Subject: Torque measurement between gear unit and mixer

We build industrial mixers. Each has a hollow-shaft gear unit flanged straight onto it, and our customers want to see the torque while it runs. We need a flange-mounted torque transducer that goes between the gear unit's housing and the mixer, about 100 a year. It will be the only thing that holds the housing.

Both neighbours have the standard FF265 flange: 300 mm rim and four clearance holes for M12 bolts on a 265 mm circle. The gear unit has a 230 j6 spigot, 4 mm high; the mixer has a 230 H7 recess, 5 mm deep. The mixer's 50 mm shaft runs through into the gear unit. Please leave 90 mm clear all the way, so that we can steer it in with its fitting sleeve on. We can lengthen the shaft by 100 mm at most. With the cable unplugged, nothing may stand outside the 300 mm rims. One fitter handles it, so keep it under 25 kg.

Working torque reaches 900 N m in either direction. Starts reach 1,300 N m and must not shift the zero. A jammed mixer can give 2,500 N m, and the gear unit must not break loose. The shaft lies level. The gear unit weighs 1,000 N, with its centre of gravity 300 mm from its flange face, and this weight must not upset the reading. We need 1% of full torque.

Our amplifiers supply 10 V to a 350 ohm bridge over six wires and want at least 0.8 mV/V at 900 N m. The cable ends in a MIL-DTL-26482 bayonet plug, shell size 10, six pins.

The halls are at 10 to 50 °C, with oil mist and splashing water. We check each unit yearly with a lever and weights, and want to correct zero and span without undoing the flange joints.

Price matters, but this is a measuring instrument: we expect the middle of the market.

## Design

**What the wall has to feel**

The housing is held by the transducer alone, so the gear unit's whole reaction torque passes through it. Nothing has to rotate, and the shaft only needs a free way through the middle. I rate the unit at 1,000 N m, which leaves a tenth over the working torque, and take 1,500 N m as the overload that must leave no trace. The jam of 2,500 N m is a strength case. For the weight I take 1,200 N at 350 mm from the middle of the sensing part, a little beyond what the customer states.

The bore is 100 mm, which leaves 25 mm all round the shaft. The sensing part must stand outside that bore, with a flange at each end.

One candidate is a ring of four posts. With 12 mm square posts, 24 mm long, at a radius of 65 mm, each takes 1,000 / (4 × 0.065) = 3,850 N. It bends with 3,850 × 12 = 46 N m, or 160 MPa. The signal would be good. But the posts have to be milled, and any difference between them lets the gear unit's weight into the reading. A thin tube can be turned, and is then even all round. I take the tube.

At 0.8 mm thick and 50.4 mm mean radius, its shear stress is 1,000,000 / (2π × 50.4² × 0.8) = 78 MPa. With a shear modulus of 77 GPa that is 78 / (2 × 77,000) = 510 microstrain at 45 degrees. A gauge factor of 2.1 and four active arms make it 1.07 mV/V, which I trim to 1.0.

The weight adds 1,200 × 350 / (π × 50.4² × 0.8) = 66 MPa of bending, nearly as much as the torque does. Four shear rosettes, one every 90 degrees and paired in parallel, cancel it in the signal.

**One piece or three**

Turned in one piece with its flanges, the unit would start as a bar 300 across and 91 long: 50 kg of high-strength steel, most of it swarf. I split it. Only the measuring body is 17-4PH, bought aged so that no heat treatment follows the turning. The flanges are 304, turned from rings cut from plate. At 100 a year a casting would still need every one of these faces turned.

The body is 56 mm long, with two rings 16 mm thick and a slot 24 mm wide between them. Roots of 3 mm radius leave 18 mm of straight wall for rosettes 12 mm high. Bore and wall are turned in one chucking, to H7 and h7, which keeps the wall between 0.765 and 0.8 mm. The resulting spread in span is trimmed out.

**Joints that must not creep**

A pilot of 119.97 mm on each flange enters a 120 mm recess in the body. Eight M6 screws on 144 mm clamp each joint. At 7.5 kN each and a friction of 0.15 they hold 8 × 7,500 × 0.15 × 0.072 = 650 N m, less than the rated torque. M8 screws, with 1.8 times the area, would reach some 1,180 N m, still short of a start. So four 8 mm dowels on 140 mm key each joint, pressed 0.02 mm tight into holes reamed through body and flange together. With no friction at all, 1,500 N m puts 5,360 N on each dowel. Over 8 × 9.1 mm of flange hole that is 74 MPa, against a yield of 205 MPa.

One reamer has to cut all these holes in line. It enters through the recess flange, passes both rings and ends blind in the spigot flange. The three pieces therefore stay a match-marked set.

The rims are tapped M12, as both neighbours have clearance holes. The upper flange has a 15 mm rim and a 4 mm spigot; the lower is 22 mm thick with a recess 6 mm deep. The M6 heads are all sunk below the faces.

**Keeping the gauges dry without holding the torque**

A sleeve must close the slot, but it must not carry torque. Fixed to both rings, even a 0.5 mm sleeve at 80 mm radius would be about 2.5 times as stiff as the wall for the same length. So the cover is screwed to the upper ring only and clears the lower one by 0.35 mm. An O-ring of 2 mm cord, squeezed 20%, seals it on each ring. The cover is turned from 304 tube, with a lead-in at its lower end and a relief under the wire duct, so that no edge cuts the O-ring that passes it.

The M6 holes in the body are blind. The dowel holes do open into the slot, so the dowels go in wet with thread locker and plug them.

**Reaching the trim resistors**

Zero and span must be adjustable with both flanges bolted up, so the trim board cannot sit in the slot. It goes into a junction box on a flat of the cover, facing outward. The box is 40 mm high in a 50 mm gap, which leaves 5 mm to each flange. Box and lid are milled from 50 × 40 aluminium flat bar and anodised. The lid carries the receptacle, whose mouth is 149.1 mm from the axis, just inside the rims.

I buy the rosettes (two 700 ohm grids each), receptacle, O-rings, screws and dowels. At 10 V a grid takes at most 5² / 700 = 36 mW. The gauge foil is chosen so that its factor falls with heat as the steel's modulus does. A copper ladder resistor on the wall is cut to cancel the drift of the zero.

**Order of assembly**

1. Screw both flanges to the bare body, ream the dowel holes, mark the set, take it apart and clean it.
2. Bond and wire the rosettes and the ladder, cut the ladder after an oven run, and coat.
3. Fit the O-rings and the recess flange. Press in its dowels against blocks in the slot, then fit its screws.
4. Slide the cover on from above, feed the leads through the duct, and screw it to the upper ring.
5. Press the other dowels into the spigot flange, press it onto the body, and fit its screws.
6. Fit box and board, trim under torque, close the lid and calibrate in both directions.

The cover has to go on before the spigot flange, so no blocks can stand in the slot at step 5, and the pressing force goes through the thin wall. I estimate 31 kN at most, which is 31,000 / (2π × 50.4 × 0.8) = 122 MPa, and more at the roots. This has to be proved on the first units.

**Check against the brief**

- FF265 on both sides: met. Spigot 229.984 to 230.016 (its lower limit is 0.003 below j6, to suit the lathe), recess 230 to 230.046, four M12 on 265 in each rim.
- 90 mm clear: met, 100.
- Added shaft length up to 100 mm: met, 87 between the mounting faces (91 overall with the spigot).
- Nothing outside the rims: met as drawn, by 0.7 mm at the edge of the receptacle's mouth. The tolerances of cover flat, box, lid, gaskets and receptacle must still be added up, and the box shortened if they come to more.
- Under 25 kg: met, about 21.4 kg; the flanges are some 17, the body 2.8 and the cover 1.5.
- 0.8 mV/V at 900 N m from 350 ohms: met by calculation, 0.9. The six wires and the plug are met.
- Starts of 1,300 N m: the stresses are well inside yield, with about 200 MPa in the thinnest wall against 1,000 and 64 MPa on the dowel holes against 205; the return to zero is to be tested.
- Jam at 2,500 N m: the thinnest wall sees 205 MPa of shear and, at the mixer's end, 71 MPa of bending, together about 360 MPa against a yield near 1,000, before the rise at the roots, which would have to be 2.8-fold to reach yield. The dowels bear with 123 MPa. The M12 bolts, tightened to 80 N m, give about 33 kN each and hold 4 × 33,000 × 0.15 × 0.1325 = 2,600 N m by friction. The gear unit's weight uses up that margin, but after a slip the bolts still hold in shear: even one alone would take 2,500 / 0.1325 = 18,900 N, or 224 MPa over 84 mm², against some 370 for class 8.8. Met by calculation.
- 1% accuracy, weight included: to be tested. I expect the lower O-ring to take under 0.5% of the torque, which calibration includes.
- Oil mist, splashes and 10 to 50 °C: to be tested.
- Yearly correction with the joints closed: met, only the lid comes off.
- Middle price: not costed. Before release, the cost at 100 a year has to be worked out and set against comparable transducers.

Some trade-offs remain. There is no overload stop. The flanges and the body cannot be exchanged singly. Renewing a gauge means jacking off the spigot flange, which is work for us and not for the customer. The motor's cable must hang slack, or it carries part of the torque past the wall.

design.py (build123d, millimetres) builds the pieces and their assembly, and ends with product, the parts list, where each made piece names the folder of its shop programs. Its other words: joins: how the copies of a body hold; order: each copy with the way it comes from, and how far; carries: the load of its use; yearly: how many are made in a year; spec: the ratings, loads, sizes and flows of such a product; harnesses: wires and cables with their ends, holds and runs, cut to length; tolerances: datums, sizes and fits that matter, by piece.

FILE: design.py
"""Hollow reaction torque transducer, 1000 N m, between the FF265 output flange of a hollow-shaft gear unit and its machine.

The machine's own shaft, 50 across, runs through the bore into the gear unit; there is no coupling.
"""
from math import radians, tan

from build123d import *


# Flanges: IEC 60072 FF265, both tapped, for bolts through the clearance holes of gear unit and machine
RIM_D, BORE_D, FLANGE_GAP = 300, 100, 50
SPIGOT_D, SPIGOT_H = 230, 4
SPIGOT_UNDER, RECESS_OVER = 0.01, 0.04  # low in j6 and high in H7, so that each standard mate slides home
SPIGOT_LIMITS, RECESS_LIMITS = (-0.016, 0.016), (0, 0.046)  # j6, opened 0.003 downward for the lathe, and H7
UNDERCUT, UNDERCUT_H = 0.3, 0.8  # at the spigot's root
UPPER_T, LOWER_T = 15, 22
RECESS_H = 6  # takes the gear unit's spigot
BOLT_CIRCLE, BOLT_COUNT, BOLT_START = 265, 4, 45
BOLT_D = 12
EDGE, MOUTH = 0.5, 0.3  # chamfers on turned edges and at holes

# Joint of each flange to the body: a pilot centres it, ISO 10642 screws clamp it, and ISO 8734 dowels, tight in both pieces, key it.
# The three bare pieces are screwed together, and their dowel holes reamed in line from below; they are match-marked and stay a set.
PILOT_D, PILOT_H, PILOT_PLAY, PILOT_GAP = 120, 3, 0.03, 0.2  # the pilot's end stays clear
SEAT_D = 178  # the sunk face round the pilot, on which the body is clamped
SCREW_CIRCLE, SCREW_COUNT = 144, 8
SCREW_D, SCREW_KEY, SINK_D, UPPER_SINK = 6, 4, 13.5, 4.5
SCREW_L, SCREW_CLEAR, LOWER_SINK = 20, 6.6, 1.5
SCREW_HOLE = dict(d=SCREW_D, depth=12, drill=5, drill_depth=14)  # the screw enters 8.5
DOWEL_D, DOWEL_L, DOWEL_CIRCLE, DOWEL_COUNT, DOWEL_START = 8, 20, 140, 4, 22.5
DOWEL_OVER, DOWEL_LEAD = 0.01, 1.6  # middle of m6, and the 15 degree lead
CARBIDE_POINT, HSS_POINT = 140, 118
DOWEL_HOLE = dict(d=7.99, depth=10.5, drill=7.7, drill_depth=11, angle=HSS_POINT)  # 0.02 tight; ends blind in the spigot flange

# Measuring body: two rings and the thin wall between them
FIXED_RING_D, FREE_RING_D = 159.9, 159.3  # the cover sits on the upper ring and clears the lower
WALL, WAIST_L, WAIST_R = 0.8, 24, 3  # 78 MPa and 1 mV/V at the rated torque
SEAL_CORD, SEAL_Z, GLAND_H, GLAND_W = 2, 15, 1.6, 2.8  # cord squeezed 20%

# Cover sleeve; its heights count from the middle of the wall, and its free end stays 5 off the lower flange
COVER_D, COVER_BORE, COVER_TOP, COVER_FOOT = 176, 160, 27, -20
LEAD_L, LEAD_H = 2, 0.7  # lead-in for the O-rings
RELIEF_L = 16  # keeps the edges of duct and threads off the O-ring that they pass
COVER_SCREW_D, COVER_SCREW_L, COVER_CLEAR, COVER_SINK = 4, 16, 4.5, 0.2
COVER_SCREW_COUNT, COVER_SCREW_START, COVER_SCREW_Z = 4, 67.5, 20.5
COVER_SCREW_HOLE = dict(d=COVER_SCREW_D, depth=10.5, drill=3.3, drill_depth=13)
FLAT_Y, DUCT_D = 85, 10  # seat of the junction box, and the way of the wires into it

# Junction box: the trim board faces outward under its lid, and is reached with both flanges on
BOX_W, BOX_H, BOX_L, BOX_WALL = 50, 40, 40, 4
FLOOR_T, POCKET_R, BOX_SEAL_D = 20, 8, 32
BOX_SCREW_D, BOX_SCREW_L, BOX_SCREW_PITCH = 4, 20, 22  # inside the O-ring
BOX_CLEAR, BOX_SINK_D, BOX_SINK = 4.5, 8, 5
LID_T, LID_GASKET_T, LID_GASKET_R = 10, 1, 1
SMALL_SCREW_D, SMALL_CLEAR = 3, 3.4  # for lid, board and receptacle
LID_SCREW_L, BOARD_SCREW_L, PORT_SCREW_L = 16, 6, 8
SMALL_HOLE = dict(d=SMALL_SCREW_D, depth=7, drill=2.5, drill_depth=8.5)  # blind, to keep the gauges sealed

# Receptacle: MIL-DTL-26482, shell 10, six pins; its mouth lies just inside the rims, and button heads let the plug's ring go home
PLATE_W, PLATE_T, PLATE_HOLES, PLATE_CLEAR, PORT_D = 23.8, 1.6, 18.26, 3.2, 15
BARREL_D, BARREL_BORE, BARREL_L, TAIL_D, TAIL_L = 15, 12.4, 11, 14.3, 5.5
PIN_D, PIN_CIRCLE, PIN_COUNT, CUP_L = 1, 6.6, 6, 3
GASKET_T, GASKET_SQUEEZE = 0.8, 0.15

# Bridge, 350 ohm: four rosettes, in parallel by twos, cancel bending and side force; 32 mW a grid at 10 V.
# Their gauge factor falls with heat as the steel's modulus does, which holds the span.
# A copper ladder between them, in two neighbouring arms, is cut after an oven run of the bare body, which holds the zero.
ROSETTE_W, ROSETTE_H, ROSETTE_COUNT, ROSETTE_START = 16, 12, 4, 45
LADDER_W, LADDER_H, LADDER_ANGLE = 10, 8, 90
FOIL_T, TAB_PITCH = 0.3, 2.5  # with solder tabs and silicone coat
BOARD_L, BOARD_W, BOARD_T, BOARD_EYE, BOARD_SCREW_PITCH = 34, 28, 1, 5, 20

BODY_L = FLANGE_GAP + 2 * PILOT_H
MID_Z = LOWER_T + FLANGE_GAP / 2
UPPER_Z = LOWER_T + FLANGE_GAP
HEIGHT = UPPER_Z + UPPER_T + SPIGOT_H
WAIST_D = BORE_D + 2 * WALL
GLAND_D = COVER_BORE - 2 * GLAND_H
COVER_L = COVER_TOP - COVER_FOOT
SUNK_HEAD = 2.24  # ISO 10642, times the thread's diameter
COVER_SINK_D = SUNK_HEAD * COVER_SCREW_D + 2 * COVER_SINK
POCKET_W, POCKET_H = BOX_W - 2 * BOX_WALL, BOX_H - 2 * BOX_WALL
DOWEL_NOSE = DOWEL_D + DOWEL_OVER - 2 * DOWEL_LEAD * tan(radians(15))
DOWEL_IN = DOWEL_L / 2  # set by a stepped punch

BOLTS = PolarLocations(BOLT_CIRCLE / 2, BOLT_COUNT, BOLT_START).locations
SCREWS = PolarLocations(SCREW_CIRCLE / 2, SCREW_COUNT).locations
DOWELS = PolarLocations(DOWEL_CIRCLE / 2, DOWEL_COUNT, DOWEL_START).locations
ROSETTES = PolarLocations(0, ROSETTE_COUNT, ROSETTE_START).locations
BOX_SCREWS = GridLocations(BOX_SCREW_PITCH, 0, 2, 1).locations
BOARD_SCREWS = GridLocations(0, BOARD_SCREW_PITCH, 1, 2).locations
LID_SCREWS = GridLocations(POCKET_W, POCKET_H, 2, 2).locations
PORT_SCREWS = GridLocations(PLATE_HOLES, PLATE_HOLES, 2, 2).locations
RADIALS = [Pos(Z=COVER_SCREW_Z) * turn * Rot(Y=90) for turn in PolarLocations(0, COVER_SCREW_COUNT, COVER_SCREW_START)]
FLIP, MIDDLE, FLAT = Rot(X=180), Pos(Z=MID_Z), Pos(Y=FLAT_Y) * Rot(X=-90)
ENDS = [Pos(Z=BODY_L / 2), FLIP * Pos(Z=BODY_L / 2)]
UPPER_SEAT, LOWER_SEAT = Pos(Z=PILOT_H), Pos(Z=LOWER_T - PILOT_H) * FLIP  # in each flange, z into the metal
BOX_AT = MIDDLE * FLAT
BOARD_AT = BOX_AT * Pos(Z=FLOOR_T)
LID_AT = BOX_AT * Pos(Z=BOX_L + LID_GASKET_T - GASKET_SQUEEZE)
PLATE_AT = LID_AT * Pos(Z=LID_T + GASKET_T - GASKET_SQUEEZE)
UP, DOWN = (Align.CENTER, Align.CENTER, Align.MIN), (Align.CENTER, Align.CENTER, Align.MAX)


def circles(part, d):
    return part.edges().filter_by(GeomType.CIRCLE).filter_by(lambda edge: abs(2 * edge.radius - d) < 0.1)


def blind_hole(d, depth, drill, drill_depth, angle=CARBIDE_POINT):
    """A tapped or reamed hole below z = 0, with its chamfer and the drilled hole under it."""
    point = drill / 2 / tan(radians(angle / 2))
    with BuildPart() as hole:
        Cone(d / 2, d / 2 + 2 * MOUTH, 2 * MOUTH)
        Cylinder(d / 2, depth, align=DOWN)
        Cylinder(drill / 2, drill_depth, align=DOWN)
        with Locations((0, 0, -drill_depth)):
            Cone(0, drill / 2, point, align=DOWN)
    return hole.part


def through_hole(d, thickness):
    """A tapped or reamed hole above z = 0, chamfered at both ends."""
    with BuildPart() as hole:
        Cylinder(d / 2, thickness, align=UP)
        Cone(d / 2 + MOUTH, d / 2, MOUTH, align=UP)
        mirror(about=Plane.XY.offset(thickness / 2))
    return hole.part


def screw_seat(sink):
    """A 90 degree seat at the foot of a chamfered counterbore, over a clearance hole."""
    with BuildPart() as seat:
        Cone(SINK_D / 2, SINK_D / 2 + MOUTH, MOUTH, align=DOWN)
        Cylinder(SINK_D / 2, sink, align=DOWN)
        with Locations((0, 0, -sink)):
            Cone(SCREW_CLEAR / 2, SINK_D / 2, (SINK_D - SCREW_CLEAR) / 2, align=DOWN)
        Cylinder(SCREW_CLEAR / 2, SCREW_L, align=DOWN)
    return seat.part


def body_seat():
    """The ring that is turned out of a flange's inner face, and leaves the pilot standing."""
    pilot, seat = (PILOT_D - PILOT_PLAY) / 2, SEAT_D / 2
    with BuildPart() as ring:
        with BuildSketch(Plane.XZ):
            Polygon((pilot, 0), (pilot, EDGE - PILOT_H), (pilot - EDGE, -PILOT_H),
                    (seat + EDGE, -PILOT_H), (seat, EDGE - PILOT_H), (seat, 0), align=None)
        revolve(axis=Axis.Z)
    return ring.part


def make_spigot_flange():
    top, spigot = UPPER_T + SPIGOT_H, (SPIGOT_D - SPIGOT_UNDER) / 2
    with BuildPart() as flange:
        Cylinder(RIM_D / 2, UPPER_T, align=UP)
        Cylinder(spigot - UNDERCUT, top, align=UP)
        with Locations((0, 0, top)):
            Cylinder(spigot, SPIGOT_H - UNDERCUT_H, align=DOWN)
        Hole(BORE_D / 2)
        chamfer(circles(flange, RIM_D) + circles(flange, BORE_D) + circles(flange, SPIGOT_D).group_by(Axis.Z)[-1], EDGE)
        with Locations(BOLTS):
            add(through_hole(BOLT_D, UPPER_T), mode=Mode.SUBTRACT)
        with Locations((0, 0, top)), Locations(SCREWS):
            add(screw_seat(UPPER_SINK), mode=Mode.SUBTRACT)
        with Locations(UPPER_SEAT):
            add(body_seat(), mode=Mode.SUBTRACT)
            with Locations(DOWELS), Locations(FLIP):
                add(blind_hole(**DOWEL_HOLE), mode=Mode.SUBTRACT)
    return flange.part


def make_recess_flange():
    with BuildPart() as flange:
        Cylinder(RIM_D / 2, LOWER_T, align=UP)
        Cylinder((SPIGOT_D + RECESS_OVER) / 2, RECESS_H, align=UP, mode=Mode.SUBTRACT)
        Hole(BORE_D / 2)
        chamfer(circles(flange, RIM_D) + circles(flange, BORE_D) + circles(flange, SPIGOT_D).group_by(Axis.Z)[0], EDGE)
        with Locations(BOLTS):
            add(through_hole(BOLT_D, LOWER_T), mode=Mode.SUBTRACT)
        with Locations(Pos(Z=RECESS_H) * FLIP), Locations(SCREWS):
            add(screw_seat(LOWER_SINK), mode=Mode.SUBTRACT)
        with Locations(LOWER_SEAT):
            add(body_seat(), mode=Mode.SUBTRACT)
        with Locations((0, 0, RECESS_H)), Locations(DOWELS):
            add(through_hole(DOWEL_HOLE["d"], LOWER_T - PILOT_H - RECESS_H), mode=Mode.SUBTRACT)
    return flange.part


def make_measuring_body():
    with BuildPart() as body:
        Cylinder(FIXED_RING_D / 2, BODY_L / 2, align=UP)
        Cylinder(FREE_RING_D / 2, BODY_L / 2, align=DOWN)
        Hole(BORE_D / 2)
        with Locations(ENDS):
            Cylinder(PILOT_D / 2, PILOT_H + PILOT_GAP, align=DOWN, mode=Mode.SUBTRACT)
        levels = body.edges().group_by(Axis.Z)
        chamfer(levels[0] + levels[-1] + circles(body, BORE_D), EDGE)
        with BuildSketch(Plane.XZ) as grooves:
            with Locations((WAIST_D / 2, 0)):
                Rectangle(COVER_D / 2, WAIST_L, align=(Align.MIN, Align.CENTER))
            fillet(grooves.vertices().group_by(Axis.X)[0], WAIST_R)
            with Locations((GLAND_D / 2, SEAL_Z), (GLAND_D / 2, -SEAL_Z)):
                Rectangle(SEAL_CORD, GLAND_W, align=(Align.MIN, Align.CENTER))
        revolve(axis=Axis.Z, mode=Mode.SUBTRACT)
        with Locations(ENDS), Locations(SCREWS):
            add(blind_hole(**SCREW_HOLE), mode=Mode.SUBTRACT)
        with Locations(DOWELS), Locations(ENDS):
            CounterSinkHole(DOWEL_HOLE["d"] / 2, DOWEL_HOLE["d"] / 2 + MOUTH, BODY_L / 2, 90)
        with Locations(RADIALS), Locations((0, 0, FIXED_RING_D / 2)):
            add(blind_hole(**COVER_SCREW_HOLE), mode=Mode.SUBTRACT)
    return body.part


def make_cover():
    with BuildPart() as cover:
        with Locations((0, 0, COVER_FOOT)):
            Cylinder(COVER_D / 2, COVER_L, align=UP)
        chamfer(circles(cover, COVER_D), EDGE)
        Hole(COVER_BORE / 2)
        with Locations(Pos(Z=COVER_TOP), Pos(Z=COVER_FOOT) * FLIP):
            Cone(COVER_BORE / 2, COVER_BORE / 2 + LEAD_H, LEAD_L, align=DOWN, mode=Mode.SUBTRACT)
        with BuildSketch(Plane.XZ):
            bore, half = COVER_BORE / 2, RELIEF_L / 2
            Polygon((bore, -half - LEAD_L), (bore + LEAD_H, -half), (bore + LEAD_H, half), (bore, half + LEAD_L), align=None)
        revolve(axis=Axis.Z, mode=Mode.SUBTRACT)
        with Locations(RADIALS), Locations((0, 0, COVER_D / 2)):
            CounterSinkHole(COVER_CLEAR / 2, COVER_SINK_D / 2, COVER_D - COVER_BORE, 90)
        with Locations(FLAT):
            Box(COVER_D, 2 * COVER_L, COVER_D / 2 - FLAT_Y, align=UP, mode=Mode.SUBTRACT)
            Hole(DUCT_D / 2, COVER_D - COVER_BORE)
            with Locations(BOX_SCREWS):
                CounterSinkHole(BOX_SCREW_D / 2, BOX_SCREW_D / 2 + MOUTH, COVER_D - COVER_BORE, 90)
    return cover.part


def make_junction_box():
    with BuildPart() as box:
        Box(BOX_W, BOX_H, BOX_L, align=UP)
        with BuildSketch(Plane.XY.offset(FLOOR_T)):
            RectangleRounded(POCKET_W, POCKET_H, POCKET_R)
        extrude(amount=BOX_L, mode=Mode.SUBTRACT)
        with BuildSketch():
            Circle((BOX_SEAL_D + GLAND_W) / 2)
            Circle((BOX_SEAL_D - GLAND_W) / 2, mode=Mode.SUBTRACT)
        extrude(amount=GLAND_H, mode=Mode.SUBTRACT)
        Hole(DUCT_D / 2)
        with Locations((0, 0, FLOOR_T)):
            with Locations(BOX_SCREWS):
                CounterBoreHole(BOX_CLEAR / 2, BOX_SINK_D / 2, BOX_SINK)
            with Locations(BOARD_SCREWS):
                add(blind_hole(**SMALL_HOLE), mode=Mode.SUBTRACT)
        with Locations((0, 0, BOX_L)), Locations(LID_SCREWS):
            add(blind_hole(**SMALL_HOLE), mode=Mode.SUBTRACT)
    return box.part


def make_lid():
    with BuildPart() as lid:
        Box(BOX_W, BOX_H, LID_T, align=UP)
        chamfer(lid.edges().group_by(Axis.Z)[-1], EDGE)
        Hole(PORT_D / 2)
        with Locations(LID_SCREWS):
            Hole(SMALL_CLEAR / 2)
        with Locations((0, 0, LID_T)), Locations(PORT_SCREWS):
            add(blind_hole(**SMALL_HOLE), mode=Mode.SUBTRACT)
    return lid.part


def make_lid_gasket():
    with BuildPart() as gasket:
        with BuildSketch():
            RectangleRounded(BOX_W, BOX_H, LID_GASKET_R)
            RectangleRounded(POCKET_W, POCKET_H, POCKET_R, mode=Mode.SUBTRACT)
            with Locations(LID_SCREWS):
                Circle(SMALL_CLEAR / 2, mode=Mode.SUBTRACT)
        extrude(amount=LID_GASKET_T)
    return gasket.part


def make_trim_board():
    with BuildPart() as board:
        Box(BOARD_L, BOARD_W, BOARD_T, align=UP)
        Hole(BOARD_EYE / 2)
        with Locations(BOARD_SCREWS):
            Hole(SMALL_CLEAR / 2)
    return board.part


def make_foil(width, height):
    """A rosette or the copper ladder, as it lies on the measuring wall."""
    with BuildPart() as foil:
        with BuildSketch():
            Circle(WAIST_D / 2 + FOIL_T)
            Circle(WAIST_D / 2, mode=Mode.SUBTRACT)
            Rectangle(WAIST_D, width, align=(Align.MIN, Align.CENTER), mode=Mode.INTERSECT)
        extrude(amount=height / 2, both=True)
    return foil.part


def square_plate(thickness):
    with BuildPart() as plate:
        with BuildSketch():
            RectangleRounded(PLATE_W, PLATE_W, 2.5)
            with Locations(PORT_SCREWS):
                Circle(PLATE_CLEAR / 2, mode=Mode.SUBTRACT)
        extrude(amount=thickness)
    return plate.part


def make_receptacle():
    with BuildPart() as receptacle:
        add(square_plate(PLATE_T))
        Cylinder(TAIL_D / 2, TAIL_L, align=DOWN)
        with Locations((0, 0, BARREL_L - 1)), PolarLocations(BARREL_D / 2, 3, 90):
            Cylinder(1, 2, rotation=(0, 90, 0))  # bayonet studs
        with Locations((0, 0, PLATE_T)):
            Cylinder(BARREL_D / 2, BARREL_L, align=UP)
            Cylinder(BARREL_BORE / 2, BARREL_L, align=UP, mode=Mode.SUBTRACT)
        with Locations((0, 0, -TAIL_L - CUP_L)), PolarLocations(PIN_CIRCLE / 2, PIN_COUNT):
            Cylinder(PIN_D / 2, TAIL_L + BARREL_L, align=UP)
    return receptacle.part


def make_gasket():
    with BuildPart() as gasket:
        add(square_plate(GASKET_T))
        Hole(PORT_D / 2)
    return gasket.part


def make_o_ring(mean_d):
    with BuildPart() as ring:
        Torus(mean_d / 2, SEAL_CORD / 2)
    return ring.part


def make_dowel():
    with BuildPart() as dowel:
        Cone(DOWEL_NOSE / 2, (DOWEL_D + DOWEL_OVER) / 2, DOWEL_LEAD, align=UP)
        extrude(dowel.faces().sort_by(Axis.Z)[-1], DOWEL_L - DOWEL_LEAD)
        fillet(dowel.edges().sort_by(Axis.Z)[-1], 0.08 * DOWEL_D)
    return dowel.part


def make_sunk_screw(d, length, key):
    head_d = SUNK_HEAD * d
    with BuildPart() as screw:
        Cylinder(d / 2, length, align=DOWN)
        chamfer(screw.edges().sort_by(Axis.Z)[0], d / 10)
        Cone(d / 2, head_d / 2, (head_d - d) / 2, align=DOWN)
        with BuildSketch():
            RegularPolygon(key / 2, 6, major_radius=False)
        extrude(amount=-0.4 * d, mode=Mode.SUBTRACT)
    return screw.part


def make_cap_screw(d, length, head_d, key):
    with BuildPart() as screw:
        Cylinder(d / 2, length, align=DOWN)
        Cylinder(head_d / 2, d, align=UP)
        edges = screw.edges().sort_by(Axis.Z)
        chamfer([edges[0], edges[-1]], d / 10)
        with BuildSketch(Plane.XY.offset(d)):
            RegularPolygon(key / 2, 6, major_radius=False)
        extrude(amount=-d / 2, mode=Mode.SUBTRACT)
    return screw.part


def make_button_screw(d, length, head_d, key):
    head_h = 0.55 * d
    with BuildPart() as screw:
        Cylinder(d / 2, length, align=DOWN)
        chamfer(screw.edges().sort_by(Axis.Z)[0], d / 10)
        Cylinder(head_d / 2, head_h, align=UP)
        fillet(screw.edges().sort_by(Axis.Z)[-1], d / 2)
        with BuildSketch(Plane.XY.offset(head_h)):
            RegularPolygon(key / 2, 6, major_radius=False)
        extrude(amount=-0.35 * d, mode=Mode.SUBTRACT)
    return screw.part


def on_wall(turn, lift, z=0):
    """A point so far off the measuring wall."""
    return (MIDDLE * turn * Pos(WAIST_D / 2 + lift, 0, z)).position


def in_box(x, y, z):
    """A point over the trim board."""
    return (BOARD_AT * Pos(x, y, BOARD_T + z)).position


def tabs(copy, turn, way):
    """The three solder tabs of a foil; the wires leave round the wall, 1 anticlockwise and -1 clockwise, or straight out at 0."""
    turn *= Rot(Z=4 * way)
    return {"on": copy, "by": "solder", "at": on_wall(turn, FOIL_T), "out": (turn * Rot(Z=60 * way)).x_axis.direction,
            "row": [0, 0, 1], "pitch": TAB_PITCH}


def rosette_link(first, second, nets):
    """Three wires, tacked to the wall, that put two neighbouring rosettes in parallel."""
    midway = ROSETTES[first - 1] * Rot(Z=180 / ROSETTE_COUNT)
    return {
        "name": f"Rosette link {first} to {second}", "after": "Copper ladder-1",
        "ends": {"a": tabs(f"Rosette-{first}", ROSETTES[first - 1], 1), "b": tabs(f"Rosette-{second}", ROSETTES[second - 1], -1)},
        "holds": {"tack": {"by": "glue", "on": "Measuring body-1", "at": on_wall(midway, 1), "along": midway.y_axis.direction}},
        "runs": [["a", 38, "tack", 38, "b"]],
        "wires": [[net, f"a.{pin}", f"b.{pin}", f"AWG32 PTFE {colour}", 0.007] for pin, (net, colour) in enumerate(nets, 1)]}


# The tail is fed through the cover's duct while the slot is still partly open, and drawn out into the box: no slack stays by the gauges.
LADDER = Rot(Z=LADDER_ANGLE)
gauge_leads = {
    "name": "Gauge leads", "after": "Copper ladder-1",
    "ends": {"right": tabs("Rosette-1", ROSETTES[0], 1), "left": tabs("Rosette-2", ROSETTES[1], -1), "ladder": tabs("Copper ladder-1", LADDER, 0),
             "board": {"board": "Trim board-1", "ref": "J2", "out": [1, 1, 0], "after": "Board screw-1"}},
    "holds": {"fork": {"by": "glue", "on": "Measuring body-1", "at": on_wall(LADDER, 14, WAIST_L / 2 - 1.2), "along": [0, 1, 0]},
              "eye": {"by": "glue", "on": "Trim board-1", "at": in_box(1.3, 0, -BOARD_T / 2), "along": [0, 1, 0], "after": "Board screw-1"}},
    "runs": [["right", 48, "fork"], ["left", 48, "fork"], ["ladder", 19, "fork"],
             ["fork", 45, "eye", 32, in_box(2, -3, 6), in_box(3, -8, 7), in_box(-1, -6, 5), "board"]],
    "wires": [[net, start, end, f"AWG32 PTFE {colour}", 0.03] for net, start, end, colour in [
        ("BR+", "board.1", "ladder.2", "red"), ("ARM1", "ladder.1", "right.1", "red"), ("ARM2", "ladder.3", "left.3", "red"),
        ("SIG+", "board.2", "right.2", "green"), ("SIG-", "board.3", "left.2", "white"),
        ("BR-", "board.4", "right.3", "black"), ("BR-", "board.5", "left.1", "black")]]}

# Receptacle pins 1 to 6 are A to F: +supply, +signal, -signal, -supply, -sense, +sense. The lid unplugs at the board.
CUPS_AT = PLATE_AT * Pos(Z=-TAIL_L - CUP_L)
output_leads = {
    "name": "Output leads", "after": "Board screw-1",
    "ends": {"board": {"board": "Trim board-1", "ref": "J1"},
             "port": {"on": "Receptacle-1", "by": "solder", "at": CUPS_AT.position, "out": [0, -1, 0],
                      "pins": {str(pin): (CUPS_AT * cup).position for pin, cup in enumerate(PolarLocations(PIN_CIRCLE / 2, PIN_COUNT), 1)}}},
    "runs": [["board", 75, in_box(12, 9, 15), in_box(-4, 12, 15), in_box(-15, 3, 13), in_box(-7, -3, 11), "port"]],
    "wires": [["EXC+", "board.2", "port.1", "AWG30 PTFE red", 0.03], ["SIG+", "board.3", "port.2", "AWG30 PTFE green", 0.001],
              ["SIG-", "board.4", "port.3", "AWG30 PTFE white", 0.001], ["EXC-", "board.5", "port.4", "AWG30 PTFE black", 0.03],
              ["EXC-", "board.6", "port.5", "AWG30 PTFE blue", 0.001], ["EXC+", "board.1", "port.6", "AWG30 PTFE orange", 0.001]]}


def copies(name, first, last):
    return [f"{name}-{number}" for number in range(first, last + 1)]


def band(d, z, size):
    """The tolerance of a turned diameter at that height."""
    return {"at": [d / 2, 0, z], "size": size}


def dowel_bands(*heights):
    return [{"at": (Pos(Z=z) * place).position, "size": "H6"} for z in heights for place in DOWELS]


UPPER_DOWELS, LOWER_DOWELS = copies("Dowel", 1, DOWEL_COUNT), copies("Dowel", DOWEL_COUNT + 1, 2 * DOWEL_COUNT)

product = {
    "name": "Flange-mounted reaction torque transducer",
    "yearly": 100,
    "pieces": {
        "Spigot flange": {"folder": "spigot_flange", "material": "stainless steel 304", "finish": "stainless steel"},
        "Recess flange": {"folder": "recess_flange", "material": "stainless steel 304", "finish": "stainless steel"},
        "Measuring body": {"folder": "measuring_body", "material": "stainless steel 17-4PH", "finish": "stainless steel"},
        "Cover": {"folder": "cover", "material": "stainless steel 304", "finish": "stainless steel"},
        "Junction box": {"folder": "junction_box", "material": "aluminium 6061-T6", "finish": "anodised aluminium"},
        "Lid": {"folder": "lid", "material": "aluminium 6061-T6", "finish": "anodised aluminium"},
        "Trim board": {"folder": "trim_board", "material": "FR4", "finish": "green plastic"},
        "Rosette": {"bought": "Karma foil shear strain gauge, half bridge 2 x 700 ohm, 6 mm grids at 45 degrees, gauge factor 2.1, "
                              "compensated for the expansion and modulus of 17-4PH",
                    "material": "polyimide", "finish": "#c8741e plastic", "grams": 0.08},
        "Copper ladder": {"bought": "bondable copper foil ladder resistor for zero drift, 2 x 0.05 to 0.4 ohm, three tabs",
                          "material": "polyimide", "finish": "#c8741e plastic", "grams": 0.04},
        "Receptacle": {"bought": "sealed bayonet receptacle MIL-DTL-26482, shell 10, 6 pins, square flange, solder cups",
                       "material": "aluminium", "finish": "nickel", "grams": 8},
        # Gaskets and O-rings are drawn unsqueezed, into both faces that squeeze them
        "Lid gasket": {"folder": "lid_gasket", "material": "rubber NBR", "finish": "black rubber"},
        "Gasket": {"bought": "receptacle flange gasket, shell 10, 0.8 thick", "material": "rubber NBR", "finish": "black rubber", "grams": 0.4},
        "O-ring": {"bought": "ORING 155x2", "material": "rubber NBR"},  # stretched 1% in its groove
        "Box O-ring": {"bought": "ORING 30x2", "material": "rubber NBR"},
        "Dowel": {"bought": "hardened dowel pin 8 m6 x 20, steel, ISO 8734", "material": "hardened steel, 60 HRC",
                  "finish": "ground steel", "grams": 7.9},
        "Flange screw": {"bought": "ISO10642 M6x20", "material": "alloy steel, class 10.9", "finish": "blackened steel"},
        "Cover screw": {"bought": "ISO10642 M4x16", "finish": "stainless steel"},
        "Box screw": {"bought": "ISO4762 M4x20", "finish": "stainless steel"},
        "Board screw": {"bought": "ISO4762 M3x6", "finish": "stainless steel"},
        "Lid screw": {"bought": "ISO4762 M3x16", "finish": "stainless steel"},
        "Receptacle screw": {"bought": "ISO7380 M3x8", "finish": "stainless steel"}},
    # All screws but the lid's also take medium thread locker, which is not listed
    # The dowels plug the gauge room, and go in wet with the same locker as a sealant
    "joins": [*[[dowel, "Measuring body-1", "press"] for dowel in UPPER_DOWELS + LOWER_DOWELS],
              *[[dowel, "Spigot flange-1", "press"] for dowel in UPPER_DOWELS],
              *[[dowel, "Recess flange-1", "press"] for dowel in LOWER_DOWELS],
              *[[foil, "Measuring body-1", "glue"] for foil in [*copies("Rosette", 1, ROSETTE_COUNT), "Copper ladder-1"]]],
    "harnesses": [rosette_link(4, 1, [("ARM1", "red"), ("SIG+", "green"), ("BR-", "black")]),
                  rosette_link(2, 3, [("BR-", "black"), ("SIG-", "white"), ("ARM2", "red")]),
                  gauge_leads, output_leads],
    "tolerances": {
        "Measuring body": {"features": [band(BORE_D, 0, "H7"), band(WAIST_D, 0, "h7"), band(FREE_RING_D, COVER_FOOT, "h9"),
                                        *[band(GLAND_D, z, "h9") for z in (SEAL_Z, -SEAL_Z)], *dowel_bands(SEAL_Z, -SEAL_Z)]},
        "Spigot flange": {"features": [band(SPIGOT_D, UPPER_T + SPIGOT_H / 2, [limit + SPIGOT_UNDER for limit in SPIGOT_LIMITS]),
                                       *dowel_bands(UPPER_T / 2)]},
        "Recess flange": {"features": [band(SPIGOT_D, RECESS_H / 2, [limit - RECESS_OVER for limit in RECESS_LIMITS]),
                                       *dowel_bands(LOWER_T / 2)]},
        "together": [["Measuring body", "Spigot flange"], ["Measuring body", "Recess flange"]]},
    "order": [
        {"put": ["Measuring body-1"]},
        *[{"put": [f"Rosette-{number}"], "from": turn.x_axis.direction, "travel": 50} for number, turn in enumerate(ROSETTES, 1)],
        {"put": ["Copper ladder-1"], "from": LADDER.x_axis.direction, "travel": 50},
        {"put": ["O-ring-1"], "from": [0, 0, 1], "travel": 25},
        {"put": ["O-ring-2"], "from": [0, 0, -1], "travel": 25},
        {"put": ["Recess flange-1"], "from": [0, 0, -1], "travel": 20},
        # Blocks in the slot, clear of gauges and leads, take the force of pressing, and spare the wall
        {"put": LOWER_DOWELS, "from": [0, 0, -1], "travel": 35},
        {"put": copies("Flange screw", SCREW_COUNT + 1, 2 * SCREW_COUNT), "from": [0, 0, -1], "travel": 35},
        {"put": ["Cover-1"], "from": [0, 0, 1], "travel": 65},
        *[{"put": [f"Cover screw-{number}"], "from": radial.z_axis.direction, "travel": 25} for number, radial in enumerate(RADIALS, 1)],
        # The spigot flange takes its dowels first, and is pushed square into the body under a press before its screws go in
        {"group": "spigot", "steps": [{"put": ["Spigot flange-1"]}, {"put": UPPER_DOWELS, "from": [0, 0, -1], "travel": 20}]},
        {"put": ["@spigot"], "from": [0, 0, 1], "travel": 20},
        {"put": copies("Flange screw", 1, SCREW_COUNT), "from": [0, 0, 1], "travel": 35},
        {"group": "box", "steps": [{"put": ["Junction box-1"]}, {"put": ["Box O-ring-1"], "from": [0, -1, 0], "travel": 10}]},
        *[{"put": put, "from": [0, 1, 0], "travel": 75}
          for put in (["@box"], copies("Box screw", 1, len(BOX_SCREWS)), ["Trim board-1"], copies("Board screw", 1, len(BOARD_SCREWS)))],
        # Zero and span are trimmed here, under torque, with both joints finished
        {"group": "lid", "steps": [
            {"put": ["Lid-1"]},
            *[{"put": put, "from": [0, 1, 0], "travel": 20}
              for put in (["Gasket-1"], ["Receptacle-1"], copies("Receptacle screw", 1, len(PORT_SCREWS)))]]},
        *[{"put": put, "from": [0, 1, 0], "travel": 35} for put in (["Lid gasket-1"], ["@lid"], copies("Lid screw", 1, len(LID_SCREWS)))]],
    "spec": {
        "size": [RIM_D, RIM_D, HEIGHT], "grams": 21400, "volts": 10, "watts": 0.3,
        # Both faces are FF265, which gear units share with the IEC 132 frame: spigot, recess and hole circle, without a shaft
        "mates": [["Spigot flange-1", "IEC 132 B5 motor"], ["Recess flange-1", "IEC 132 B5 bell"]],
        "loads": [{"on": "Spigot flange-1", "newtons": 7550, "way": [0, 1, 0], "at": [BOLT_CIRCLE / 2, 0, UPPER_Z + UPPER_T]},
                  {"on": "Spigot flange-1", "newtons": 1200, "way": [1, 0, 0], "at": [0, 0, MID_Z + 350]}]},  # the gear unit, overhung
    "carries": [{"on": ["Spigot flange-1"], "newtons": 1200}],
}

if __name__ == "__main__":
    dowel, rosette, o_ring = make_dowel(), make_foil(ROSETTE_W, ROSETTE_H), make_o_ring(COVER_BORE - GLAND_H)
    flange_screw = make_sunk_screw(SCREW_D, SCREW_L, SCREW_KEY)
    cover_screw = make_sunk_screw(COVER_SCREW_D, COVER_SCREW_L, key=2.5)
    box_screw = make_cap_screw(BOX_SCREW_D, BOX_SCREW_L, head_d=7, key=3)
    board_screw, lid_screw = (make_cap_screw(SMALL_SCREW_D, length, head_d=5.5, key=2.5) for length in (BOARD_SCREW_L, LID_SCREW_L))
    port_screw = make_button_screw(SMALL_SCREW_D, PORT_SCREW_L, head_d=5.7, key=2)
    assembly = Compound(children=[
        Location((0, 0, 0)) * make_recess_flange(),  # Recess flange-1
        MIDDLE * make_measuring_body(),  # Measuring body-1
        Location((0, 0, UPPER_Z)) * make_spigot_flange(),  # Spigot flange-1
        *[Pos(Z=HEIGHT - UPPER_SINK) * place * flange_screw for place in SCREWS],  # Flange screw
        *[Pos(Z=RECESS_H + LOWER_SINK) * FLIP * place * flange_screw for place in SCREWS],  # Flange screw
        *[MIDDLE * place * end * Pos(Z=-DOWEL_IN) * dowel for end in ENDS for place in DOWELS],  # Dowel
        *[MIDDLE * turn * rosette for turn in ROSETTES],  # Rosette
        MIDDLE * LADDER * make_foil(LADDER_W, LADDER_H),  # Copper ladder-1
        *[MIDDLE * Pos(Z=z) * o_ring for z in (SEAL_Z, -SEAL_Z)],  # O-ring
        MIDDLE * make_cover(),  # Cover-1
        *[MIDDLE * radial * Pos(Z=COVER_D / 2 - COVER_SINK) * cover_screw for radial in RADIALS],  # Cover screw
        BOX_AT * make_junction_box(),  # Junction box-1
        BOX_AT * Pos(Z=GLAND_H / 2) * make_o_ring(BOX_SEAL_D),  # Box O-ring-1
        *[BOARD_AT * Pos(Z=-BOX_SINK) * place * box_screw for place in BOX_SCREWS],  # Box screw
        BOARD_AT * make_trim_board(),  # Trim board-1
        *[BOARD_AT * Pos(Z=BOARD_T) * place * board_screw for place in BOARD_SCREWS],  # Board screw
        BOX_AT * Pos(Z=BOX_L - GASKET_SQUEEZE / 2) * make_lid_gasket(),  # Lid gasket-1
        LID_AT * make_lid(),  # Lid-1
        *[LID_AT * Pos(Z=LID_T) * place * lid_screw for place in LID_SCREWS],  # Lid screw
        LID_AT * Pos(Z=LID_T - GASKET_SQUEEZE / 2) * make_gasket(),  # Gasket-1
        PLATE_AT * make_receptacle(),  # Receptacle-1
        *[PLATE_AT * Pos(Z=PLATE_T) * place * port_screw for place in PORT_SCREWS],  # Receptacle screw
    ])
